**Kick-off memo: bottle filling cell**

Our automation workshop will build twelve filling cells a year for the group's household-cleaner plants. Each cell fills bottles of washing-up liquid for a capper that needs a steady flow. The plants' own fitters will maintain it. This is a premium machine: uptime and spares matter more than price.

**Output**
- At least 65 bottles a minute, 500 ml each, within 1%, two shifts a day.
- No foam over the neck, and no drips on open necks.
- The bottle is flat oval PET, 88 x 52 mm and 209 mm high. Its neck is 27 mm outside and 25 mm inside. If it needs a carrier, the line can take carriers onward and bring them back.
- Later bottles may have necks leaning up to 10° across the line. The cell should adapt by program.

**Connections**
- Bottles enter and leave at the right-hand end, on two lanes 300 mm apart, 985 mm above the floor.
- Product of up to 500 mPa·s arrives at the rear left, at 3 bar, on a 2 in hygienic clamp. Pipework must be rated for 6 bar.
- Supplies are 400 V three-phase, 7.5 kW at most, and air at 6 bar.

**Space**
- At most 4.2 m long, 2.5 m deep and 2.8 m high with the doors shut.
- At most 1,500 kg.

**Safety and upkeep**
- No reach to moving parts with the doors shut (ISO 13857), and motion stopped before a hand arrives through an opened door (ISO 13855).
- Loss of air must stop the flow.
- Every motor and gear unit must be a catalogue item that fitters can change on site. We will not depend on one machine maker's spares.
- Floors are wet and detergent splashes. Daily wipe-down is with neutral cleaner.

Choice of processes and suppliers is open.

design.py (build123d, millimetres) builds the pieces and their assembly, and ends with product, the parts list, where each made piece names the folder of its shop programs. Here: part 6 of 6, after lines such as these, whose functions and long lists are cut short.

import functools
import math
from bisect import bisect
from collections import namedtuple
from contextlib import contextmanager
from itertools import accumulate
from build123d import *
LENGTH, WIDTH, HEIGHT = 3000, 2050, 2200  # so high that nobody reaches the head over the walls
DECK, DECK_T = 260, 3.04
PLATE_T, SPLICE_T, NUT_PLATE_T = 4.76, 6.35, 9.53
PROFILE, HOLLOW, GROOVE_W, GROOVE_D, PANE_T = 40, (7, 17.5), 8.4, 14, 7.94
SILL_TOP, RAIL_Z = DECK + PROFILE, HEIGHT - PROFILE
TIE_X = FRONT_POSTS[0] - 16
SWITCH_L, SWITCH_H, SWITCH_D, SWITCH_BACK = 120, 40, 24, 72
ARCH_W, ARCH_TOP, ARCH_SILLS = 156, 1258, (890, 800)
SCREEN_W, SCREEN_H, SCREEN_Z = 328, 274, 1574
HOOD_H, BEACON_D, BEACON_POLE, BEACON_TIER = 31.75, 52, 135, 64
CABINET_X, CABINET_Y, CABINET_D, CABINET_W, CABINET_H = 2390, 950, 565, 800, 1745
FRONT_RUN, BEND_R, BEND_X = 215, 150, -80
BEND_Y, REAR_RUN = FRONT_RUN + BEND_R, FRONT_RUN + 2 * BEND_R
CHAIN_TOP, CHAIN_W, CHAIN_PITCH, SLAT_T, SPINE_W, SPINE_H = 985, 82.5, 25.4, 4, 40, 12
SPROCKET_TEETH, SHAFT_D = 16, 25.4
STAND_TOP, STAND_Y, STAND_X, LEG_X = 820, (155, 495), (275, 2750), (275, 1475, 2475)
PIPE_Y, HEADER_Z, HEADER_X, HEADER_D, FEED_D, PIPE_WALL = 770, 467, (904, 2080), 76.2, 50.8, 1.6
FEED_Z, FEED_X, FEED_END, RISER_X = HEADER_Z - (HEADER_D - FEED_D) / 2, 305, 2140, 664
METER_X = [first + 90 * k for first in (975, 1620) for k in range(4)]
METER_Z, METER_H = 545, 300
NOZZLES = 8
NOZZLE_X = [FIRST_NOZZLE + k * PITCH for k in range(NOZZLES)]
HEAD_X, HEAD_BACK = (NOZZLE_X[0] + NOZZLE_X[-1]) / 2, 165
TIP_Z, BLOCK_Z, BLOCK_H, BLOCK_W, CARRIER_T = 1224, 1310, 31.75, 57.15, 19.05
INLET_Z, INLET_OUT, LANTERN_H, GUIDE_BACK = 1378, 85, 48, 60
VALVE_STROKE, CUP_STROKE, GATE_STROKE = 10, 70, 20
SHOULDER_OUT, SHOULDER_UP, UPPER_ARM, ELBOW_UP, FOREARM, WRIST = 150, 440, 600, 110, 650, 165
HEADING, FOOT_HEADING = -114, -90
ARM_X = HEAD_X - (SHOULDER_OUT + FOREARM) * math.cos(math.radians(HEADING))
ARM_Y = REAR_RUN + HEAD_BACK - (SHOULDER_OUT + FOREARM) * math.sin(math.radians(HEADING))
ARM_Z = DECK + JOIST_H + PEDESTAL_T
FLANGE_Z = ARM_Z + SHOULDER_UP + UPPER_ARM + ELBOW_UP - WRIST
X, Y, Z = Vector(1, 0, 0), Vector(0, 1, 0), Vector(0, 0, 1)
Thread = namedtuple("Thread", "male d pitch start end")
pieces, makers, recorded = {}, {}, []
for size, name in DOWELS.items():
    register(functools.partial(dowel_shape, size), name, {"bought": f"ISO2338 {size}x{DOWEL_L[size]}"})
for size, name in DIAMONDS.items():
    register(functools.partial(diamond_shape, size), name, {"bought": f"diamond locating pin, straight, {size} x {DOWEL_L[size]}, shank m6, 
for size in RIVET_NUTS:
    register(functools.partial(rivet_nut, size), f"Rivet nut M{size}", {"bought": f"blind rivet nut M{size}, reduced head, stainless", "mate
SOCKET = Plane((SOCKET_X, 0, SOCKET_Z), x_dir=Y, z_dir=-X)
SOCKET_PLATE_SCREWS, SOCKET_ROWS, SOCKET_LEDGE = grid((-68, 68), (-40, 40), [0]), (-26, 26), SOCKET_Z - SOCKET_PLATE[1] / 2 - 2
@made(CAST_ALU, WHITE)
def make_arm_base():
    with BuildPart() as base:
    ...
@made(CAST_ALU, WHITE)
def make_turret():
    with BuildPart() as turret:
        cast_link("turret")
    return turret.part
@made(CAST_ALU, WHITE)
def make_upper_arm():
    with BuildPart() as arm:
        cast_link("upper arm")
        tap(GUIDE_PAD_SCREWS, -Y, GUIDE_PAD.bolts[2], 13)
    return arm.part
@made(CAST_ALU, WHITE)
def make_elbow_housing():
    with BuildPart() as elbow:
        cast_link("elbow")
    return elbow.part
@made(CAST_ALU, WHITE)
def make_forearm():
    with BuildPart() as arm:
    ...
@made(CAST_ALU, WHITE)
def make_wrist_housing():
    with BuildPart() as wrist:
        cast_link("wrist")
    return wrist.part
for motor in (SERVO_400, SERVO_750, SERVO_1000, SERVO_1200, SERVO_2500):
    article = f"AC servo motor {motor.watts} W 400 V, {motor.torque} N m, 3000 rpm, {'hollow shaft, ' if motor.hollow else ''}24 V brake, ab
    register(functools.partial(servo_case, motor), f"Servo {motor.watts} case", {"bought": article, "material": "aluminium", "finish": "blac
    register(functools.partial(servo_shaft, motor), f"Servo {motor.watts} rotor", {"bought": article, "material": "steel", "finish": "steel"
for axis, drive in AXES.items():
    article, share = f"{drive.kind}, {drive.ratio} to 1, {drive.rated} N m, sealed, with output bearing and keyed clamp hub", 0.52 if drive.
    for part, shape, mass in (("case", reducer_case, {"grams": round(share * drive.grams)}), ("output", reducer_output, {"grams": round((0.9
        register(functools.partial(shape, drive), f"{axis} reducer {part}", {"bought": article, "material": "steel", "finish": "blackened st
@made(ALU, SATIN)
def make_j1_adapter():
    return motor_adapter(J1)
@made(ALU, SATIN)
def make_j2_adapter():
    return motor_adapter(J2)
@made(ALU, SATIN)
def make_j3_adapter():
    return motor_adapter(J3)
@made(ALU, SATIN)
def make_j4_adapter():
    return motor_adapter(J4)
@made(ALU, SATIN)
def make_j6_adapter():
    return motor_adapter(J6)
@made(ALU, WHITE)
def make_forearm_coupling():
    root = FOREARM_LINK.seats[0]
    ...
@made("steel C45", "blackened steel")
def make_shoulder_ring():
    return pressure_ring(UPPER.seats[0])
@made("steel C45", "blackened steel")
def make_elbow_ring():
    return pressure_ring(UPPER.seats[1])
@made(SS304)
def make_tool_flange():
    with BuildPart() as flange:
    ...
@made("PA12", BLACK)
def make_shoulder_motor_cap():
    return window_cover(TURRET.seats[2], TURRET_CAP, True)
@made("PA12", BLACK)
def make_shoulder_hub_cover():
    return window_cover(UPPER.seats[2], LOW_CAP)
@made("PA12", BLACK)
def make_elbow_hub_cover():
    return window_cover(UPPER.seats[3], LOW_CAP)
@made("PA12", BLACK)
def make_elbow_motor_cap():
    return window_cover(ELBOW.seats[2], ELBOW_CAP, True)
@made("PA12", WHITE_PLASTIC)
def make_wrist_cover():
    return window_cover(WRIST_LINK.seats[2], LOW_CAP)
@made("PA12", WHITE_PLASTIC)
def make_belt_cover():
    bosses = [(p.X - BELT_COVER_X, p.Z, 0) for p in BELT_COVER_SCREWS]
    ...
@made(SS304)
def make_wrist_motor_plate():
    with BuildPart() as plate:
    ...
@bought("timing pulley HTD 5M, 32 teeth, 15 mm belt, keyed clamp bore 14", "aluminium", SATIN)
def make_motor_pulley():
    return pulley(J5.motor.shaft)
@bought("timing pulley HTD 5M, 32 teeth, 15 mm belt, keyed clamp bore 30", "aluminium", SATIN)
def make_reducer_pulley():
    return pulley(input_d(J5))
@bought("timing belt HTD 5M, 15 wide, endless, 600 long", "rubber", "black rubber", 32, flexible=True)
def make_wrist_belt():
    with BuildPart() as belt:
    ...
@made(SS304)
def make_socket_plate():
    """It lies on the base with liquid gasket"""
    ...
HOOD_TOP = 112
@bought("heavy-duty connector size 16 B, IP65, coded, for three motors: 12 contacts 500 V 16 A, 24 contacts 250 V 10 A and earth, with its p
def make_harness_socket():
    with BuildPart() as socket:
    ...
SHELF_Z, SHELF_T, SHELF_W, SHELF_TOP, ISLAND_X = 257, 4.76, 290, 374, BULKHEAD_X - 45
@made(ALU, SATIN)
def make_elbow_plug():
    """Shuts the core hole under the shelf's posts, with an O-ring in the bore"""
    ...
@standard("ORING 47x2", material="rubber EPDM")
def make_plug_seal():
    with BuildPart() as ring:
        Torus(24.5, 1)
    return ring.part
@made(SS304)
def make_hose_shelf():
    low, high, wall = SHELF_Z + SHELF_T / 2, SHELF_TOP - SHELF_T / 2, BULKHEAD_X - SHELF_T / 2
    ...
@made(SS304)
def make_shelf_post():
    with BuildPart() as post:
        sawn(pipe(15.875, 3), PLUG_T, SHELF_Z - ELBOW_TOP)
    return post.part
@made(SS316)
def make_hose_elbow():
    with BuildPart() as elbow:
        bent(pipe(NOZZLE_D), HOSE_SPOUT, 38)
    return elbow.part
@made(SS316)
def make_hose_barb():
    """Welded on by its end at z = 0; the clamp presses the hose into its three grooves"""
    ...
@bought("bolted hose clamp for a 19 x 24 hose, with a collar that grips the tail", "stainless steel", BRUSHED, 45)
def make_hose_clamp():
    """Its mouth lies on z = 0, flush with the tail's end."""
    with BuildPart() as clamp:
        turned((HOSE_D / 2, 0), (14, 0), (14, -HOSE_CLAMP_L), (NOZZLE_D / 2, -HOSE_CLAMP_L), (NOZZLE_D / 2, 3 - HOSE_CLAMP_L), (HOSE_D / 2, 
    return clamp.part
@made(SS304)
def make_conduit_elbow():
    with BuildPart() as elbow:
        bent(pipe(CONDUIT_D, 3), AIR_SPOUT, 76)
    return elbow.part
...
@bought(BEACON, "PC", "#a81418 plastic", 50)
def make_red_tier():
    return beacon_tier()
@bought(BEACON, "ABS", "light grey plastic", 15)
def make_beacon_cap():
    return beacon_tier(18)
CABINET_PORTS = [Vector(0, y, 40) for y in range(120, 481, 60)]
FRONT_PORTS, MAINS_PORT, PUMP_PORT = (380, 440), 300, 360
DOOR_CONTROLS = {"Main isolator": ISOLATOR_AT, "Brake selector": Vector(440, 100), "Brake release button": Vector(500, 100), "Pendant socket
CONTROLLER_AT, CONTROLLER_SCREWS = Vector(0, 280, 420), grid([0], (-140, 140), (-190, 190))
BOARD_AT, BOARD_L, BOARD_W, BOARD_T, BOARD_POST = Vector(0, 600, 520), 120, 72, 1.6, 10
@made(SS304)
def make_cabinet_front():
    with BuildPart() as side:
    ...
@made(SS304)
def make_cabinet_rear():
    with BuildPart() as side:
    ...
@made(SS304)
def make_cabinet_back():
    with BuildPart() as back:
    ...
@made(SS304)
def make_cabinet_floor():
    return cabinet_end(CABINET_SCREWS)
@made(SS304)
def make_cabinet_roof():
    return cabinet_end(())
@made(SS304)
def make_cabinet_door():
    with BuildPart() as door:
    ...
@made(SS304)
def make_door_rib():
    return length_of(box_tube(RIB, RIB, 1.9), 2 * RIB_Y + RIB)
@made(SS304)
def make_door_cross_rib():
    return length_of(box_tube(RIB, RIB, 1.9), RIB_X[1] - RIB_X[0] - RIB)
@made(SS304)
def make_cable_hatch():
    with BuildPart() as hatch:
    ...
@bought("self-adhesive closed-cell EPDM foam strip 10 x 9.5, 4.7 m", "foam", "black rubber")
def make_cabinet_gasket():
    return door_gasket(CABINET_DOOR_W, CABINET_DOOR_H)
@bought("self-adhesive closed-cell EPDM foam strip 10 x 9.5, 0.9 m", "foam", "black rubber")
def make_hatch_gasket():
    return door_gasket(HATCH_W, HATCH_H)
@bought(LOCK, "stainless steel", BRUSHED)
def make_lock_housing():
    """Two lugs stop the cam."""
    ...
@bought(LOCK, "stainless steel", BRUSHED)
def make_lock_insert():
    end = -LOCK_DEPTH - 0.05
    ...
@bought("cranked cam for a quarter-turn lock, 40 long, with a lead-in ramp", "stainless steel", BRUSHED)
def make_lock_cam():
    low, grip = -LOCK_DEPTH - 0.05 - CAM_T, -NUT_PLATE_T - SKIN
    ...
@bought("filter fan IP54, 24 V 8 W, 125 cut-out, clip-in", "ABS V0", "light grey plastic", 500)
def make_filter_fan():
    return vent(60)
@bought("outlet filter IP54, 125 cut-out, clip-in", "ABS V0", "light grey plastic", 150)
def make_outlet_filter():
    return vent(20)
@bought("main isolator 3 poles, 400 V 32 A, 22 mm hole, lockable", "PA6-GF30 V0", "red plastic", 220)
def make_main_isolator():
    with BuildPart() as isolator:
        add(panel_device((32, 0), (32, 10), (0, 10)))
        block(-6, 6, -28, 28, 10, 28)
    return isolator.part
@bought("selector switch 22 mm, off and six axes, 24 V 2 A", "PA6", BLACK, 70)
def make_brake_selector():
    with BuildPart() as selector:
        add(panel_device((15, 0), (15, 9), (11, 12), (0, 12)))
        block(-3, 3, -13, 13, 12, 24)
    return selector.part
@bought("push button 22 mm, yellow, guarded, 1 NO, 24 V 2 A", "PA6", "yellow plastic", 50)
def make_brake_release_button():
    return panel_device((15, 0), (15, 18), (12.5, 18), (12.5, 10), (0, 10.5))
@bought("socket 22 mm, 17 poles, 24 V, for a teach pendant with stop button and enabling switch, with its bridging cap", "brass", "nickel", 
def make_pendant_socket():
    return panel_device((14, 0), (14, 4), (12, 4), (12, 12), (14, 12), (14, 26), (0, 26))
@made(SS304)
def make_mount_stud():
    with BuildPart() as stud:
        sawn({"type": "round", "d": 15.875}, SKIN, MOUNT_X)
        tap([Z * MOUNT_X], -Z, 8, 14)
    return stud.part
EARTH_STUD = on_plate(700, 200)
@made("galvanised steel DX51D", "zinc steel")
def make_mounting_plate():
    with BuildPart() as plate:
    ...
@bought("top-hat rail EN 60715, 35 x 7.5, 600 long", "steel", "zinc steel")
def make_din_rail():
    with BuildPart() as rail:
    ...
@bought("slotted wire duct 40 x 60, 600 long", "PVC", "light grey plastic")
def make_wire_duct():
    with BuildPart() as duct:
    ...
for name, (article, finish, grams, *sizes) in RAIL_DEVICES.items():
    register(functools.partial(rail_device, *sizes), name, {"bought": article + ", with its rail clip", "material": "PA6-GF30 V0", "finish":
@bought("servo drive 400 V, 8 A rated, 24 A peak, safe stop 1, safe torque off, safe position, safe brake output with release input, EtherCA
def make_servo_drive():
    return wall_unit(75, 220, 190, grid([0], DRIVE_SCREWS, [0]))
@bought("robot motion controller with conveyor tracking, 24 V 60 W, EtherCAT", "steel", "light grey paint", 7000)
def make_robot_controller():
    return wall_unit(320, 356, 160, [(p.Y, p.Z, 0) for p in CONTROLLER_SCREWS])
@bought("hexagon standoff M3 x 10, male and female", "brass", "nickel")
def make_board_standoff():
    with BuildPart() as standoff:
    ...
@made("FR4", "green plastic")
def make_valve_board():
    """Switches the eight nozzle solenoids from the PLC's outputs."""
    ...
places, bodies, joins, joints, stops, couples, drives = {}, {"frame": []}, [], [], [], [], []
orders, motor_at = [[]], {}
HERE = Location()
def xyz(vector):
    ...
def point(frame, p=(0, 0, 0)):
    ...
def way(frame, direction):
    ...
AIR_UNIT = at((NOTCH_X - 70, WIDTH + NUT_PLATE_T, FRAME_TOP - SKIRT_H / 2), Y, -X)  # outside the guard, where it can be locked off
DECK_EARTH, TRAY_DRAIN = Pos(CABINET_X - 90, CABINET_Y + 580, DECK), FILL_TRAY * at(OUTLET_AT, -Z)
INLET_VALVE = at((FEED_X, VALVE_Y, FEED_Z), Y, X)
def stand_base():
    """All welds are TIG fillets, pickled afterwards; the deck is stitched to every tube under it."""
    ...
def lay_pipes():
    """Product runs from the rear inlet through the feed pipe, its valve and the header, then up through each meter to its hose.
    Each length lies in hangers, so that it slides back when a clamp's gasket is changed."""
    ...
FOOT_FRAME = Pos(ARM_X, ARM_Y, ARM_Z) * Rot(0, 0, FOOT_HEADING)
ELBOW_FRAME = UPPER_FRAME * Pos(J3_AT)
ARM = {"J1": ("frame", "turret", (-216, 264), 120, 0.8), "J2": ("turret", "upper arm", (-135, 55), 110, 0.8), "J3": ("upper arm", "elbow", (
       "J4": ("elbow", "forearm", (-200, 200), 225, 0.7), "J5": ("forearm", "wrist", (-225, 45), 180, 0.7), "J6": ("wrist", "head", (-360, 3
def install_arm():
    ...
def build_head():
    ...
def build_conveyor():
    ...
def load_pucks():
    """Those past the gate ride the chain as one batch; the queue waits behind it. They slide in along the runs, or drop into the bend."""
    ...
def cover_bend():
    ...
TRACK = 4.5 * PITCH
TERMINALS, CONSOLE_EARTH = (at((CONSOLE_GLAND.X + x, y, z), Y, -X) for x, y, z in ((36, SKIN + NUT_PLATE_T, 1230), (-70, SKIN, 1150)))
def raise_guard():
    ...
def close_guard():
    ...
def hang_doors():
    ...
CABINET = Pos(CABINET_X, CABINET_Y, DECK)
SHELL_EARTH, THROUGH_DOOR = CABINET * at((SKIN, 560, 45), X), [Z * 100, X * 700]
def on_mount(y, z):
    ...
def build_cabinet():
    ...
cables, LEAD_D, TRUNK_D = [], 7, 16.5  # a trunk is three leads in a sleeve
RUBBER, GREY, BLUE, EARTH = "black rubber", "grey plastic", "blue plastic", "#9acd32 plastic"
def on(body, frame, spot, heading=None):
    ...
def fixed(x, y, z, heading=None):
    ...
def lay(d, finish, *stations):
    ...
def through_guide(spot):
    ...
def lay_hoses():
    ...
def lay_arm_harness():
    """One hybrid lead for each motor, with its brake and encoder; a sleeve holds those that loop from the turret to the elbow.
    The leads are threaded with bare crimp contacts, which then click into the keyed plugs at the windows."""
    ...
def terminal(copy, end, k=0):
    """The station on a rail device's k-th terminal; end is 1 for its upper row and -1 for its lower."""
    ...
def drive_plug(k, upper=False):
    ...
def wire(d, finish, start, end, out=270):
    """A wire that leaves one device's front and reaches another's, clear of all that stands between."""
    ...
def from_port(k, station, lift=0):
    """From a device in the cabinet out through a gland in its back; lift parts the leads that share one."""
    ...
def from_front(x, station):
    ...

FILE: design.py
def wire_cabinet():
    door = places["Main isolator"][0]
    hinge = fixed(CABINET_X + CABINET_D - 110, CABINET_Y + 110, DECK + 1050)
    inlet, earth = CABINET_X + MAINS_PORT, on("frame", CABINET, EARTH_STUD + X * 3)
    split = fixed(inlet + 30, CABINET_Y + CABINET_W - 130, DECK + 150)
    lay(14, RUBBER, fixed(NOTCH_X + 12, WIDTH + 60, SILL_TOP + 20, -Y), fixed(NOTCH_X + 12, WIDTH - 70, SILL_TOP + 20, -Y), fixed(inlet, CABINET_Y + CABINET_W + 40, DECK + 40, -Y), fixed(inlet, CABINET_Y + CABINET_W - 20, DECK + 40, -Y), split,
        fixed(inlet + 120, CABINET_Y + 250, DECK + 700), hinge, on("cabinet door", door, (-5, -70, -90)), on("cabinet door", door, (-5, 0, -48)))
    lay(4, EARTH, split, fixed(CABINET_X + 110, earth[1].Y, earth[1].Z - 20), (*earth[:2], -X))
    shell, strap, deck = (on(body, frame, Z * 16, -Z) for body, frame in (("frame", SHELL_EARTH), ("cabinet door", places["Earth stud"][-1]), ("frame", DECK_EARTH)))
    lay(4, EARTH, (*earth[:2], X), fixed(CABINET_X + 90, CABINET_Y + 620, DECK + 110), shell)
    lay(4, EARTH, (*shell[:2], X), fixed(CABINET_X + 300, CABINET_Y + 420, DECK + 90), fixed(CABINET_X + CABINET_D - 130, CABINET_Y + 130, DECK + 330), strap)
    port = point(CABINET, CABINET_PORTS[6])
    lay(4, EARTH, (*shell[:2], X), fixed(*(port + Vector(100, 50, 5))), fixed(*(port + X * 50), -X), fixed(*(port - X * 45), -X), fixed(port.X - 90, port.Y + 50, DECK + 55), deck)
    lay(12, RUBBER, on("cabinet door", door, (5, 0, -48)), on("cabinet door", door, (-90, 50, -110)), fixed(CABINET_X + 330, CABINET_Y + 130, DECK + 1520), (*terminal("Breaker-1", 1, 1)[:2], -X))
    for a, b in ((("Breaker-1", 1, 2), ("Breaker-2", 1, 1)), (("Breaker-1", -1, 1), ("Mains filter-1", -1, 1)), (("Mains filter-1", 1, 1), ("Contactor-1", 1, 1)), (("Contactor-1", -1, 1), ("Contactor-2", -1, 1)), (("Breaker-2", -1, 1), ("Power supply-1", 1, 1))):
        wire(8, RUBBER, terminal(*a), terminal(*b), 190)
    for a, b in zip([terminal("Contactor-2", 1, 1), *(drive_plug(k, True) for k in range(6, 0, -1))], [drive_plug(k, True) for k in range(6, -1, -1)]):
        wire(8, RUBBER, a, b)
    controller = on("frame", on_mount(CONTROLLER_AT.Y, CONTROLLER_AT.Z), (0, -83, 174))
    for a, b in ((terminal("Power supply-1", -1, 1), terminal("Safety relay-1", -1, 1)), (terminal("Power supply-1", -1, 2), terminal("Line controller-1", -1, 1)), (terminal("Power supply-1", -1, 0), controller),
                 (terminal("Safety relay-1", 1, 1), terminal("Contactor-1", -1, 0)), (terminal("Safety relay-1", 1, 2), terminal("Contactor-2", -1, 0)), (terminal("Line controller-1", 1, 14), terminal("Terminal row-1", -1, 4)),
                 (terminal("Line controller-1", -1, 15), terminal("Gate valve-1", -1)), (terminal("Line controller-1", -1, 3), controller), (controller, drive_plug(0)), (terminal("Line controller-1", -1, 12), board_plug(1)),
                 (terminal("Safety relay-1", -1, 4), board_plug(1)), (terminal("Safety relay-1", -1, 5), terminal("Gate valve-1", -1, 1)), (terminal("Safety relay-1", 1, 7), terminal("Line controller-1", 1, 1)),
                 (terminal("Safety relay-1", -1, 6), controller), (terminal("Power supply-1", 1, 3), terminal("Brake battery-1", 1)), (terminal("Safety relay-1", -1, 3), drive_plug(6)),
                 (terminal("Power supply-1", 1, 2), drive_plug(0)), *((drive_plug(k), drive_plug(k + 1)) for k in range(6))):
        wire(5, BLUE, a, b, 285)
    lay(5, BLUE, (*terminal("Power supply-1", -1, 3)[:2], X), fixed(CABINET_X + 330, CABINET_Y + 150, DECK + 1100), fixed(CABINET_X + CABINET_D - 110, CABINET_Y + 100, DECK + 600), on("cabinet door", places["Filter fan"][0], (-58, 58, -60), Z))
    selector, button, pendant = (functools.partial(on, "cabinet door", places[name][0]) for name in list(DOOR_CONTROLS)[1:])
    for k, (start, control) in enumerate(((drive_plug(0), selector), (terminal("Brake battery-1", -1), button), (terminal("Safety relay-1", -1, 0), pendant))):
        lay(5, BLUE, (*start[:2], X), fixed(CABINET_X + 300 + 10 * k, start[1].Y, DECK + 1010), fixed(*(hinge[1] - Z * (60 + 8 * k))), control((-60, -5, -85 - 8 * k)), control((-4, 0, -48), Z))
    lay(5, BLUE, selector((4, 0, -48), -Z), selector((30, 0, -70)), button((4, 4, -48), Z))
    pump = point(CABINET, (PUMP_PORT, CABINET_W, CABINET_PORTS[0].Z))
    lay(7, GREY, (*terminal("Safety relay-1", 1, 5)[:2], X), fixed(pump.X, CABINET_Y + 420, DECK + 1150), fixed(pump.X, pump.Y - 130, DECK + 170), fixed(*(pump - Y * 20), Y), fixed(*(pump + Y * 40), Y),
        *[fixed(NOTCH_X + 26, WIDTH + y, SILL_TOP + 20, Y) for y in (-70, 60)])
    for k, z in enumerate(SOCKET_ROWS):
        trunk, hood = from_port(4 + k, drive_plug(3 * k + 1)), point(FOOT_FRAME * SOCKET.location, (0, -z, PLATE_T + HOOD_TOP))
        for plug_at in map(drive_plug, (3 * k, 3 * k + 2)):
            lay(LEAD_D, RUBBER, (*plug_at[:2], X), fixed(CABINET_X + 300, plug_at[1].Y, plug_at[1].Z - 45), trunk[1])
        lay(TRUNK_D, RUBBER, *trunk, fixed(2100, 1450 + 40 * k, DECK + 9, (-3, 2, 0)), fixed(1550, 1830 + 40 * k, DECK + 9, (-3, 1, 0)), fixed(hood.X + 70, hood.Y + 150 + 30 * k, hood.Z - 60), fixed(*hood, -Y))


def board_plug(side):
    return on("frame", on_mount(BOARD_AT.Y, BOARD_AT.Z), (0, side * (BOARD_W / 2 - 8), BOARD_POST + BOARD_T))


def wire_line():
    along = lambda lane: [fixed(2150, 1200 - lane, DECK + 8, (-3, -1, 0)), fixed(1500, 1070 - lane, DECK + 8, -X), fixed(1300, 1070 - lane, DECK + 8, -X)]
    elbow, island = functools.partial(on, "elbow", ELBOW_FRAME), Vector(ISLAND_X, 0, SHELF_TOP + 16)
    lay(9, GREY, *from_port(3, board_plug(-1), 3), *along(0), fixed(1040, 1100, 450), on("upper arm", HERE, (1000, 1120, 910)), *through_guide(LEAD_WAY - X * 5.5),
        *map(elbow, ((200, 60, -80), (173, 170, 80), (122, 220, 280), (100, 145, 372))), elbow(island + (-25, 60), X))
    inlet = [on("frame", AIR_UNIT, (30, 34, 22), Y), fixed(NOTCH_X - 50, WIDTH + 60, SILL_TOP), fixed(NOTCH_X - 12, WIDTH + 10, SILL_TOP + 20, -Y), fixed(NOTCH_X - 12, WIDTH - 70, SILL_TOP + 20, -Y), fixed(2450, 1850, DECK + 8, (-1, -1, 0)), fixed(2250, 1580, DECK + 8, (-1, -3, 0))]
    lay(10, BLUE, *inlet, fixed(2240, 1330, DECK + 60), *along(14), fixed(1050, 1040, 450), on("upper arm", HERE, (1050, 965, 860)), *through_guide(LEAD_WAY + X * 5.5),
        *map(elbow, ((240, 57, -100), (186, 166, 85), (140, 220, 290), (150, 175, 376))), elbow(island + (-14, 80), -Y))
    back = lambda rise: [(body, p + Z * rise, h and -h) for body, p, h in inlet[:1:-1]]
    lay(6, BLUE, *from_port(6, terminal("Gate valve-1", 1, 0), -5), *back(8), (*inlet[0][:2], -Z))
    lay(4, GREY, *from_port(6, terminal("Terminal row-1", -1, 16), 5), *back(13), fixed(NOTCH_X - 50, WIDTH + 60, SILL_TOP + 13), on("frame", AIR_UNIT, (35, 34, 22), -Y))
    lay(4, GREY, *from_port(2, terminal("Safety relay-1", 1, 3)), fixed(2270, 1330, DECK + 80), *back(17), fixed(NOTCH_X - 10, WIDTH + 45, DECK), on("frame", AIR_UNIT, (16, -40, 22), X))
    pilot = functools.partial(on, "frame", INLET_VALVE)
    lay(4, GREY, *from_port(3, terminal("Safety relay-1", 1, 4), -4), *along(26), fixed(750, 1000, DECK + 8, -X), fixed(540, 940, FEED_Z + 50), pilot((130, -44, VALVE_L / 2), -X))
    lay(6, BLUE, along(14)[-1], fixed(750, 1020, DECK + 8, -X), fixed(450, 980, FEED_Z - 20), pilot((105, -44, VALVE_L / 2 + 14), -Z))
    under = lambda lane: [fixed(2300, 900, DECK + 8 + lane, -Y), fixed(2420, 600 + lane, DECK + 120), fixed(2400, 545 + lane, STAND_TOP - 140), *[fixed(x, 526 + lane, STAND_TOP - 55, -X) for x in (2250, 430)], fixed(325, 605 + lane, STAND_TOP - 30)]
    gate = places["Gate cylinder"][0]
    lay(4, RUBBER, *from_port(1, terminal("Gate valve-1", 1, 1)), *under(0), fixed(GATE_X + 15, 640, 850), on("frame", gate, (32, 0, 72)), on("frame", gate, (16, -46, 72)), on("frame", gate, (0, -24, 72), Y))
    lay(4, GREY, *from_port(1, terminal("Terminal row-1", -1, 8), 4.5), *under(8), fixed(EYE_X + 15, 660, 900), fixed(EYE_X + 15, 630, 1065), on("frame", places["Photo eye"][0], (15, 24, 47), -Y))
    beside = REAR_RUN + BEAM_OUT + 7  # between the cheek and the arch
    lay(4, GREY, *from_port(1, terminal("Terminal row-1", -1, 10), -4.5), *under(16)[:2], fixed(2750, 640, 780), fixed(LENGTH - 70, beside + 8, 880), fixed(LENGTH - EDGE, beside, 885, X), fixed(OUTFEED_EYE_X, 625, 950),
        fixed(OUTFEED_EYE_X + 15, 630, 1065), on("frame", places["Photo eye"][1], (15, 24, 47), -Y))
    gland = lambda x, side: fixed(x + side * 12, PIPE_Y + 62, METER_Z + 150, Y * -side)
    lay(9, GREY, *from_port(0, terminal("Terminal row-1", -1, 12)), fixed(2200, 980, DECK + 60), fixed(METER_X[-1] + 70, PIPE_Y + 150, METER_Z + 90), gland(METER_X[-1], 1))
    for right, left in zip(METER_X[::-1], METER_X[-2::-1]):
        lay(6, GREY, gland(right, -1), fixed((right + left) / 2, PIPE_Y + 105, METER_Z + 125), gland(left, 1))
    lay(6, GREY, gland(METER_X[0], -1), fixed(RISER_X + 130, PIPE_Y + 110, METER_Z + 260), fixed(RISER_X + 25, PIPE_Y + 25, RISER_TOP + 160), fixed(RISER_X, PIPE_Y, RISER_TOP + 116, -Z))
    motor = places["Conveyor gear motor"][0]
    lay(12, RUBBER, *from_front(FRONT_PORTS[1], drive_plug(6)), fixed(2860, 720, 420), fixed(2890, 590, 770), fixed(LENGTH - EDGE, REAR_RUN + 50, ARCH_SILLS[1] + 10, X), fixed(3130, 680, 770), on("frame", motor, (0, -168, 84), -Z))


def wire_console():
    fork, beacon = on("frame", TERMINALS, (36, 0, 24), Z), BEACON_AT - Z * HOOD_H
    lay(14, GREY, *from_front(FRONT_PORTS[0], terminal("Safety relay-1", -1, 2)), fixed(CONSOLE_GLAND.X, 400, DECK + 30), fixed(*(CONSOLE_GLAND + Y * 60), -Y), fixed(*(CONSOLE_GLAND - Y * 10), -Y), fixed(CONSOLE_GLAND.X, 50, 470), fixed(CONSOLE_GLAND.X, 78, 1150), (*fork[:2], -Y))
    lay(4, EARTH, fork, fixed(CONSOLE_GLAND.X - 50, 60, 1190), on("frame", CONSOLE_EARTH, Z * 16, -Z))
    for p in BUTTONS:
        lay(4, BLUE, fork, fixed(p.X, 80, p.Z - 40), fixed(p.X, 47, p.Z, -Y))
    lay(7, BLUE, fork, fixed(CONSOLE_MID + 20, 80, 1300), fixed(CONSOLE_MID + 50, 85, SCREEN_Z - 110), fixed(CONSOLE_MID + 50, 48, SCREEN_Z - 60, -Y))
    lay(5, GREY, fork, fixed(beacon.X + 2.7, 80, 1330, Z), fixed(beacon.X + 2.7, 80, 1800), fixed(beacon.X + 2.7, beacon.Y, RAIL_Z - 30, Z), fixed(beacon.X + 2.7, beacon.Y, RAIL_Z + 10, Z), fixed(*(BEACON_AT + Z * 20), Z))
    behind = lambda x: fixed(x, PROFILE + 4, RAIL_Z + 14, -X)
    lay(5, RUBBER, fork, fixed(beacon.X - 2.7, 80, 1330, Z), fixed(beacon.X - 2.7, 80, 1800), fixed(beacon.X - 2.7, beacon.Y, RAIL_Z - 30, Z), fixed(beacon.X - 2.7, beacon.Y, RAIL_Z + 5, Z), behind(beacon.X - 90), behind(TIE_X + 90), fixed(TIE_X, PROFILE + 5, RAIL_Z - 6),
        behind(TIE_X - 90), behind(130), fixed(PROFILE + 4, 130, RAIL_Z + 14, Y), fixed(PROFILE + 4, SIDE_SWITCH - SWITCH_L / 2 - 55, RAIL_Z + 14, Y))
    for seat, side in zip(places["Door switch"] + places["Side door switch"], (-1, 1, -1, 1, 1)):
        lead = lambda *spot: on("frame", seat, (side * spot[0], *spot[1:]))
        lay(6, RUBBER, on("frame", seat, (side * SWITCH_L / 2, 10, -18), X * side), lead(SWITCH_L / 2 + 20, 18, -14), lead(SWITCH_L / 2 + 34, 31, -2), lead(SWITCH_L / 2 + 55, 30, 14))


# ---------------------------------------------------------------- the work cycle
DIVE, CUP_SEATS, LIFT, TIP_BACK = 45, 5.5, 50, 12  # dived, the tips stand 27 inside the necks and 20 over the full level


def head_at(along, up, tilt=0):
    """The six axes for a head moved along the line and up, and tipped about its length."""
    down = (-Z).rotate(Axis.X, tilt)
    centre = Vector(HEAD_X + along, REAR_RUN + HEAD_BACK, FLANGE_Z + up) - down * WRIST - Vector(ARM_X, ARM_Y, ARM_Z + SHOULDER_UP)
    heading, out = math.degrees(math.atan2(centre.Y, centre.X)), math.hypot(centre.X, centre.Y) - SHOULDER_OUT
    reach = math.hypot(out, centre.Z)
    rise = math.atan2(centre.Z, out) + math.acos((UPPER_ARM**2 + reach**2 - FOREARM**2 - ELBOW_UP**2) / (2 * UPPER_ARM * reach))
    pitch = math.degrees(math.atan2(centre.Z - UPPER_ARM * math.sin(rise), out - UPPER_ARM * math.cos(rise)) - math.atan2(ELBOW_UP, FOREARM))
    forearm = Rot(0, 0, heading) * Rot(0, -pitch, 0)
    seen = way(forearm.inverse(), down)
    roll, bend = math.degrees(math.atan2(seen.Y, -seen.Z)), seen.get_angle(X) - 90
    length = way(forearm * Rot(roll, 0, 0) * Rot(0, bend, 0) * Rot(0, 0, -HEADING), X)
    angles = (heading - HEADING, math.degrees(rise) - 90, pitch - math.degrees(rise) + 90, roll, bend, length.get_signed_angle(X, down))
    return {axis: round(angle, 2) for axis, angle in zip(ARM, angles)}


def work_cycle():
    """The chain never stops. The head runs with it, dives into eight necks, fills and lifts out; then it swings back with the nozzles tipped away from the line."""
    each = lambda part, value: {f"{part} {k}": value for k in range(1, NOZZLES + 1)}
    moves, steps, seconds = [], 8, 0.4
    for k in range(1, steps + 1):
        run, inside = TRACK * k / steps, k < steps
        moves.append(({**head_at(run, -DIVE * inside), **each("cup", (DIVE - CUP_SEATS) * inside), **each("valve", VALVE_STROKE * (1 < k < steps - 1)), "batch": run, "gate": GATE_STROKE}, seconds))
    # The chain runs nine pitches in a cycle of eight bottles: the gate shuts behind every eighth puck for 0.7 s, and the queue closes up against it.
    moves += [(head_at(TRACK, LIFT, TIP_BACK), 0.6), (head_at(0, LIFT, TIP_BACK), 1.8), ({**head_at(0, 0), "gate": 0}, 0.8)]
    speed = TRACK / (steps * seconds)
    wheels = {"conveyor": 360 / CHAIN_PITCH / SPROCKET_TEETH, **{disc: math.degrees(1 / BEND_R) for disc in DISC_Z}}  # degrees for each mm of chain
    return [{"move": {**move, **{wheel: round(rate * speed * time, 2) for wheel, rate in wheels.items()}}, "seconds": lasts, **({"steady": True} if "batch" in move else {})} for (move, lasts), time in zip(moves, accumulate(t for _, t in moves))]


def assemble():
    for stage in (stand_base, raise_guard, lay_pipes, build_conveyor, install_arm, build_head, build_cabinet, close_guard, load_pucks, cover_bend, hang_doors, lay_hoses, lay_arm_harness, wire_cabinet, wire_line, wire_console):
        stage()

def copies(name):
    return [where * makers[name]() for where in places[name]]


def catalogue():
    """The pieces in use, with the threads that they carry."""
    listed = {}
    for name in places:
        threads = [{"male": t.male, "d": t.d, "pitch": t.pitch, "from": xyz(t.start), "to": xyz(t.end)} for t in makers[name].features if isinstance(t, Thread)]
        listed[name] = {**pieces[name], **({"threads": threads} if threads else {})}
    return listed


if __name__ == "__main__":
    assemble()
    assembly = Compound(children=[
        *copies("Long skirt"),  # Long skirt
        *copies("Short skirt"),  # Short skirt
        *copies("Joist"),  # Joist
        *copies("Nut plate"),  # Nut plate
        *copies("Foot sleeve"),  # Foot sleeve
        *copies("Left deck"),  # Left deck
        *copies("Middle deck"),  # Middle deck
        *copies("Right deck"),  # Right deck
        *copies("Earth stud"),  # Earth stud
        *copies("Deck drain"),  # Deck drain
        *copies("Pedestal side"),  # Pedestal side
        *copies("Pedestal end"),  # Pedestal end
        *copies("Pedestal plate"),  # Pedestal plate
        *copies("Stand leg"),  # Stand leg
        *copies("Stand rail"),  # Stand rail
        *copies("Stand end"),  # Stand end
        *copies("Stand tie"),  # Stand tie
        *copies("Upright"),  # Upright
        *copies("Upright cap"),  # Upright cap
        *copies("Beam saddle"),  # Beam saddle
        *copies("Drip tray"),  # Drip tray
        *copies("Tray cradle"),  # Tray cradle
        *copies("Fill tray"),  # Fill tray
        *copies("Hose barb"),  # Hose barb
        *copies("Hose clamp"),  # Hose clamp
        *copies("Rivet nut M6"),  # Rivet nut M6
        *copies("Leg plate"),  # Leg plate
        *copies("Pipe leg"),  # Pipe leg
        *copies("Button screw M6x20"),  # Button screw M6x20
        *copies("Rack leg"),  # Rack leg
        *copies("Rack bar"),  # Rack bar
        *copies("Rack arm"),  # Rack arm
        *copies("Feed saddle"),  # Feed saddle
        *copies("Header saddle"),  # Header saddle
        *copies("Rivet nut M4"),  # Rivet nut M4
        *copies("Air service unit"),  # Air service unit
        *copies("Cap screw M6x12"),  # Cap screw M6x12
        *copies("Foot nut"),  # Foot nut
        *copies("Foot pad"),  # Foot pad
        *copies("Foot stem"),  # Foot stem
        *copies("Front sill"),  # Front sill
        *copies("Corner cube"),  # Corner cube
        *copies("Rear sill"),  # Rear sill
        *copies("Left sill"),  # Left sill
        *copies("Right sill"),  # Right sill
        *copies("Cap screw M6x20"),  # Cap screw M6x20
        *copies("Front corner post"),  # Front corner post
        *copies("Middle post"),  # Middle post
        *copies("Console post"),  # Console post
        *copies("Side door post"),  # Side door post
        *copies("Side post"),  # Side post
        *copies("Rear corner post"),  # Rear corner post
        *copies("Rear post"),  # Rear post
        *copies("Console shell"),  # Console shell
        *copies("Console end"),  # Console end
        *copies("Console terminals"),  # Console terminals
        *copies("Cable bush"),  # Cable bush
        *copies("Screen case"),  # Screen case
        *copies("Screen bezel"),  # Screen bezel
        *copies("Screen glass"),  # Screen glass
        *copies("Cap screw M4x10"),  # Cap screw M4x10
        *copies("Legend plate"),  # Legend plate
        *copies("Start button"),  # Start button
        *copies("Ring nut"),  # Ring nut
        *copies("Stop button"),  # Stop button
        *copies("Key selector"),  # Key selector
        *copies("Reset button"),  # Reset button
        *copies("Stop disc"),  # Stop disc
        *copies("Emergency stop"),  # Emergency stop
        *copies("Power lamp"),  # Power lamp
        *copies("Console back"),  # Console back
        *copies("Cable gland"),  # Cable gland
        *copies("Gland nut"),  # Gland nut
        *copies("Button screw M4x12"),  # Button screw M4x12
        *copies("Countersunk screw M6x55"),  # Countersunk screw M6x55
        *copies("Countersunk screw M6x50"),  # Countersunk screw M6x50
        *copies("Hole plug"),  # Hole plug
        *copies("Left low pane"),  # Left low pane
        *copies("Pane pad"),  # Pane pad
        *copies("Right low pane"),  # Right low pane
        *copies("Feed bend"),  # Feed bend
        *copies("Inlet valve"),  # Inlet valve
        *copies("Feed pipe"),  # Feed pipe
        *copies("Feed ferrule"),  # Feed ferrule
        *copies("Feed strap"),  # Feed strap
        *copies("Feed clamp"),  # Feed clamp
        *copies("Feed tee"),  # Feed tee
        *copies("Riser"),  # Riser
        *copies("Pressure sensor"),  # Pressure sensor
        *copies("Header"),  # Header
        *copies("Header stub"),  # Header stub
        *copies("Header ferrule"),  # Header ferrule
        *copies("Feed reducer"),  # Feed reducer
        *copies("Header strap"),  # Header strap
        *copies("Header clamp"),  # Header clamp
        *copies("Header cap"),  # Header cap
        *copies("Small clamp"),  # Small clamp
        *copies("Meter pad"),  # Meter pad
        *copies("Flow meter"),  # Flow meter
        *copies("Cap screw M4x20"),  # Cap screw M4x20
        *copies("Hose tail"),  # Hose tail
        *copies("Beam side"),  # Beam side
        *copies("Idler front cheek"),  # Idler front cheek
        *copies("Return shoe"),  # Return shoe
        *copies("Splice strip"),  # Splice strip
        *copies("Button screw M6x10"),  # Button screw M6x10
        *copies("Beam spacer"),  # Beam spacer
        *copies("Bracket arm"),  # Bracket arm
        *copies("Cap screw M6x30"),  # Cap screw M6x30
        *copies("Idler rear cheek"),  # Idler rear cheek
        *copies("Inner wear strip"),  # Inner wear strip
        *copies("Inner return strip"),  # Inner return strip
        *copies("Drive front cheek"),  # Drive front cheek
        *copies("Inner rear strip"),  # Inner rear strip
        *copies("Drive rear cheek"),  # Drive rear cheek
        *copies("Gate block"),  # Gate block
        *copies("Small nut"),  # Small nut
        *copies("Cap screw M6x35"),  # Cap screw M6x35
        *copies("Inner bend plate"),  # Inner bend plate
        *copies("Disc bridge"),  # Disc bridge
        *copies("Disc axle"),  # Disc axle
        *copies("Corner disc"),  # Corner disc
        *copies("Corner disc hub"),  # Corner disc hub
        *copies("Outer bend plate"),  # Outer bend plate
        *copies("Outer bend lip"),  # Outer bend lip
        *copies("Outer return strip"),  # Outer return strip
        *copies("Outer wear strip"),  # Outer wear strip
        *copies("Idler shaft"),  # Idler shaft
        *copies("Shaft key"),  # Shaft key
        *copies("Sprocket"),  # Sprocket
        *copies("Shaft collar"),  # Shaft collar
        *copies("Bearing housing"),  # Bearing housing
        *copies("Bearing insert"),  # Bearing insert
        *copies("Bearing nut"),  # Bearing nut
        *copies("Cap screw M8x20"),  # Cap screw M8x20
        *copies("Drive shaft"),  # Drive shaft
        *copies("Gearbox spacer"),  # Gearbox spacer
        *copies("Conveyor gear motor"),  # Conveyor gear motor
        *copies("Conveyor gear output"),  # Conveyor gear output
        *copies("Cap screw M6x55"),  # Cap screw M6x55
        *copies("Slat chain"),  # Slat chain
        *copies("End shroud"),  # End shroud
        *copies("Drive shroud"),  # Drive shroud
        *copies("Gate cylinder"),  # Gate cylinder
        *copies("Gate rod"),  # Gate rod
        *copies("Inner guide rail"),  # Inner guide rail
        *copies("Inner rear rail"),  # Inner rear rail
        *copies("Rail splice"),  # Rail splice
        *copies("Button screw M6x12"),  # Button screw M6x12
        *copies("Bracket rod"),  # Bracket rod
        *copies("Post head"),  # Post head
        *copies("Bracket post"),  # Bracket post
        *copies("Set screw M6x8"),  # Set screw M6x8
        *copies("Cap screw M6x10"),  # Cap screw M6x10
        *copies("Inner rail facing"),  # Inner rail facing
        *copies("Outer guide rail"),  # Outer guide rail
        *copies("Outer rear rail"),  # Outer rear rail
        *copies("Outer rail facing"),  # Outer rail facing
        *copies("Photo eye"),  # Photo eye
        *copies("Cap screw M4x12"),  # Cap screw M4x12
        *copies("Base dowel"),  # Base dowel
        *copies("Base diamond pin"),  # Base diamond pin
        *copies("Arm base"),  # Arm base
        *copies("J1 adapter"),  # J1 adapter
        *copies("J1 reducer case"),  # J1 reducer case
        *copies("J1 reducer output"),  # J1 reducer output
        *copies("J1 reducer input"),  # J1 reducer input
        *copies("Flange dowel"),  # Flange dowel
        *copies("Joint screw M10x55"),  # Joint screw M10x55
        *copies("Turret"),  # Turret
        *copies("Joint screw M10x45"),  # Joint screw M10x45
        *copies("Servo 1000 case"),  # Servo 1000 case
        *copies("Servo 1000 rotor"),  # Servo 1000 rotor
        *copies("Set screw M6x6"),  # Set screw M6x6
        *copies("Socket plate"),  # Socket plate
        *copies("Harness socket"),  # Harness socket
        *copies("Cap screw M5x16"),  # Cap screw M5x16
        *copies("J2 adapter"),  # J2 adapter
        *copies("Servo 2500 case"),  # Servo 2500 case
        *copies("Servo 2500 rotor"),  # Servo 2500 rotor
        *copies("J2 reducer case"),  # J2 reducer case
        *copies("J2 reducer output"),  # J2 reducer output
        *copies("J2 reducer input"),  # J2 reducer input
        *copies("Cap screw M4x35"),  # Cap screw M4x35
        *copies("Joint screw M8x50"),  # Joint screw M8x50
        *copies("Shoulder motor cap"),  # Shoulder motor cap
        *copies("Upper arm"),  # Upper arm
        *copies("Shoulder ring"),  # Shoulder ring
        *copies("Joint screw M10x40"),  # Joint screw M10x40
        *copies("Elbow housing"),  # Elbow housing
        *copies("J3 adapter"),  # J3 adapter
        *copies("Servo 1200 case"),  # Servo 1200 case
        *copies("Servo 1200 rotor"),  # Servo 1200 rotor
        *copies("J3 reducer case"),  # J3 reducer case
        *copies("J3 reducer output"),  # J3 reducer output
        *copies("J3 reducer input"),  # J3 reducer input
        *copies("Middle dowel"),  # Middle dowel
        *copies("Cap screw M4x30"),  # Cap screw M4x30
        *copies("Set screw M5x6"),  # Set screw M5x6
        *copies("Joint screw M6x45"),  # Joint screw M6x45
        *copies("Elbow ring"),  # Elbow ring
        *copies("Joint screw M8x35"),  # Joint screw M8x35
        *copies("Shoulder hub cover"),  # Shoulder hub cover
        *copies("Elbow hub cover"),  # Elbow hub cover
        *copies("J4 adapter"),  # J4 adapter
        *copies("Servo 750 case"),  # Servo 750 case
        *copies("Servo 750 rotor"),  # Servo 750 rotor
        *copies("J4 reducer case"),  # J4 reducer case
        *copies("J4 reducer output"),  # J4 reducer output
        *copies("J4 reducer input"),  # J4 reducer input
        *copies("Small diamond pin"),  # Small diamond pin
        *copies("Joint screw M5x35"),  # Joint screw M5x35
        *copies("Elbow motor cap"),  # Elbow motor cap
        *copies("Forearm coupling"),  # Forearm coupling
        *copies("Joint screw M5x20"),  # Joint screw M5x20
        *copies("Forearm"),  # Forearm
        *copies("Countersunk screw M6x25"),  # Countersunk screw M6x25
        *copies("J5 reducer case"),  # J5 reducer case
        *copies("J5 reducer output"),  # J5 reducer output
        *copies("J5 reducer input"),  # J5 reducer input
        *copies("Wrist motor plate"),  # Wrist motor plate
        *copies("Servo 400 case"),  # Servo 400 case
        *copies("Servo 400 rotor"),  # Servo 400 rotor
        *copies("Motor pulley"),  # Motor pulley
        *copies("Reducer pulley"),  # Reducer pulley
        *copies("Wrist belt"),  # Wrist belt
        *copies("Belt cover"),  # Belt cover
        *copies("Wrist housing"),  # Wrist housing
        *copies("J6 adapter"),  # J6 adapter
        *copies("Cap screw M5x20"),  # Cap screw M5x20
        *copies("J6 reducer case"),  # J6 reducer case
        *copies("J6 reducer output"),  # J6 reducer output
        *copies("J6 reducer input"),  # J6 reducer input
        *copies("Wrist cover"),  # Wrist cover
        *copies("Tool flange"),  # Tool flange
        *copies("Joint screw M6x16"),  # Joint screw M6x16
        *copies("Elbow plug"),  # Elbow plug
        *copies("Plug seal"),  # Plug seal
        *copies("Shelf post"),  # Shelf post
        *copies("Hose shelf"),  # Hose shelf
        *copies("Hose elbow"),  # Hose elbow
        *copies("Conduit elbow"),  # Conduit elbow
        *copies("Conduit fitting"),  # Conduit fitting
        *copies("Cap screw M8x80"),  # Cap screw M8x80
        *copies("Valve island"),  # Valve island
        *copies("Hose guide"),  # Hose guide
        *copies("Hose bush"),  # Hose bush
        *copies("Cap screw M8x16"),  # Cap screw M8x16
        *copies("Arm foot washer"),  # Arm foot washer
        *copies("Joint screw M16x40"),  # Joint screw M16x40
        *copies("Nozzle carrier"),  # Nozzle carrier
        *copies("Flange diamond pin"),  # Flange diamond pin
        *copies("Middle diamond pin"),  # Middle diamond pin
        *copies("Nozzle block"),  # Nozzle block
        *copies("Valve body"),  # Valve body
        *copies("Nozzle tube"),  # Nozzle tube
        *copies("Nozzle tip"),  # Nozzle tip
        *copies("Inlet stub"),  # Inlet stub
        *copies("Set screw M8x16"),  # Set screw M8x16
        *copies("Stem guide"),  # Stem guide
        *copies("Lantern gasket"),  # Lantern gasket
        *copies("Lantern"),  # Lantern
        *copies("Stem seal"),  # Stem seal
        *copies("Cylinder plate"),  # Cylinder plate
        *copies("Guide sleeve"),  # Guide sleeve
        *copies("Sleeve circlip"),  # Sleeve circlip
        *copies("Air cylinder"),  # Air cylinder
        *copies("Air cylinder rod"),  # Air cylinder rod
        *copies("Valve stem"),  # Valve stem
        *copies("Poppet"),  # Poppet
        *copies("Poppet seal"),  # Poppet seal
        *copies("Rod collar"),  # Rod collar
        *copies("Cup plate"),  # Cup plate
        *copies("Centring cup"),  # Centring cup
        *copies("Cup circlip"),  # Cup circlip
        *copies("Guide rod"),  # Guide rod
        *copies("Button screw M5x12"),  # Button screw M5x12
        *copies("Inlet elbow"),  # Inlet elbow
        *copies("Hose ferrule"),  # Hose ferrule
        *copies("Cap screw M6x45"),  # Cap screw M6x45
        *copies("Head spool"),  # Head spool
        *copies("Tube coupling"),  # Tube coupling
        *copies("Cap screw M8x90"),  # Cap screw M8x90
        *copies("Cabinet floor"),  # Cabinet floor
        *copies("Cabinet back"),  # Cabinet back
        *copies("Cabinet front"),  # Cabinet front
        *copies("Cabinet rear"),  # Cabinet rear
        *copies("Cabinet roof"),  # Cabinet roof
        *copies("Mount stud"),  # Mount stud
        *copies("Mounting plate"),  # Mounting plate
        *copies("Rivet nut M5"),  # Rivet nut M5
        *copies("Din rail"),  # Din rail
        *copies("Wire duct"),  # Wire duct
        *copies("Servo drive"),  # Servo drive
        *copies("Robot controller"),  # Robot controller
        *copies("Button screw M5x16"),  # Button screw M5x16
        *copies("Breaker"),  # Breaker
        *copies("Mains filter"),  # Mains filter
        *copies("Contactor"),  # Contactor
        *copies("Terminal row"),  # Terminal row
        *copies("Power supply"),  # Power supply
        *copies("Safety relay"),  # Safety relay
        *copies("Line controller"),  # Line controller
        *copies("Gate valve"),  # Gate valve
        *copies("Brake battery"),  # Brake battery
        *copies("Board standoff"),  # Board standoff
        *copies("Valve board"),  # Valve board
        *copies("Cap screw M3x6"),  # Cap screw M3x6
        *copies("Cap screw M8x12"),  # Cap screw M8x12
        *copies("Cable hatch"),  # Cable hatch
        *copies("Hatch gasket"),  # Hatch gasket
        *copies("Lock housing"),  # Lock housing
        *copies("Lock insert"),  # Lock insert
        *copies("Lock cam"),  # Lock cam
        *copies("Button screw M4x8"),  # Button screw M4x8
        *copies("Hinge fixed leaf"),  # Hinge fixed leaf
        *copies("Hinge moving leaf"),  # Hinge moving leaf
        *copies("Button screw M6x16"),  # Button screw M6x16
        *copies("Cabinet door"),  # Cabinet door
        *copies("Door rib"),  # Door rib
        *copies("Door cross rib"),  # Door cross rib
        *copies("Filter fan"),  # Filter fan
        *copies("Outlet filter"),  # Outlet filter
        *copies("Main isolator"),  # Main isolator
        *copies("Brake selector"),  # Brake selector
        *copies("Brake release button"),  # Brake release button
        *copies("Pendant socket"),  # Pendant socket
        *copies("Cabinet gasket"),  # Cabinet gasket
        *copies("Left arch pane"),  # Left arch pane
        *copies("Right arch pane"),  # Right arch pane
        *copies("Left rear pane"),  # Left rear pane
        *copies("Right rear pane"),  # Right rear pane
        *copies("Feed pane"),  # Feed pane
        *copies("Rear pane"),  # Rear pane
        *copies("Wide rear pane"),  # Wide rear pane
        *copies("Button screw M4x30"),  # Button screw M4x30
        *copies("Front top rail"),  # Front top rail
        *copies("Rear top rail"),  # Rear top rail
        *copies("Left top rail"),  # Left top rail
        *copies("Right top rail"),  # Right top rail
        *copies("Top tie"),  # Top tie
        *copies("Tie screw"),  # Tie screw
        *copies("Beacon hood"),  # Beacon hood
        *copies("Hood cap"),  # Hood cap
        *copies("Hood bush"),  # Hood bush
        *copies("Beacon pole"),  # Beacon pole
        *copies("Green tier"),  # Green tier
        *copies("Amber tier"),  # Amber tier
        *copies("Red tier"),  # Red tier
        *copies("Beacon cap"),  # Beacon cap
        *copies("Button screw M4x16"),  # Button screw M4x16
        *copies("Puck"),  # Puck
        *copies("Empty bottle"),  # Empty bottle
        *copies("Part filled bottle"),  # Part filled bottle
        *copies("Part dose of liquid"),  # Part dose of liquid
        *copies("Filled bottle"),  # Filled bottle
        *copies("Full dose of liquid"),  # Full dose of liquid
        *copies("Bend hood"),  # Bend hood
        *copies("Door switch"),  # Door switch
        *copies("Side door switch"),  # Side door switch
        *copies("Cap screw M4x40"),  # Cap screw M4x40
        *copies("Door catch"),  # Door catch
        *copies("Front door"),  # Front door
        *copies("Edge bed"),  # Edge bed
        *copies("Door edge"),  # Door edge
        *copies("Door strike"),  # Door strike
        *copies("Switch actuator"),  # Switch actuator
        *copies("Button screw M6x25"),  # Button screw M6x25
        *copies("Staggered door"),  # Staggered door
        *copies("Side door"),  # Side door
    ])
    product = {
        "name": "Robotic tracking bottle filler",
        "yearly": 12,
        "pieces": catalogue(),
        "bodies": bodies,
        "joins": joins,
        "joints": joints,
        "stops": stops,
        "couples": couples,
        "drives": drives,
        # The flange is rated for the head as drawn, 27 kg, and for 12 kg more of liquid and hose on the nozzle row.
        "tools": [{"on": "Tool flange-1", "at": [HEAD_X, REAR_RUN, FLANGE_Z], "payload_kg": 12}],
        "cables": cables,
        "order": orders[0],
        "show": work_cycle(),
        "spec": {"size": [None, None, 2620], "grams": 1340000, "volts": 400, "watts": 7500, "loads": [{"in": "Header-1", "bar": 6}],
                 "flows": [{"of": "water", "bar": 3, "in": [NOZZLE_X[0], REAR_RUN - INLET_OUT, ELBOW_TOP_Z + 12], "out": [NOZZLE_X[0], REAR_RUN, TIP_Z - 4], "open": {"valve 1": VALVE_STROKE}, "shut": {"valve 1": 0}}]},
    }
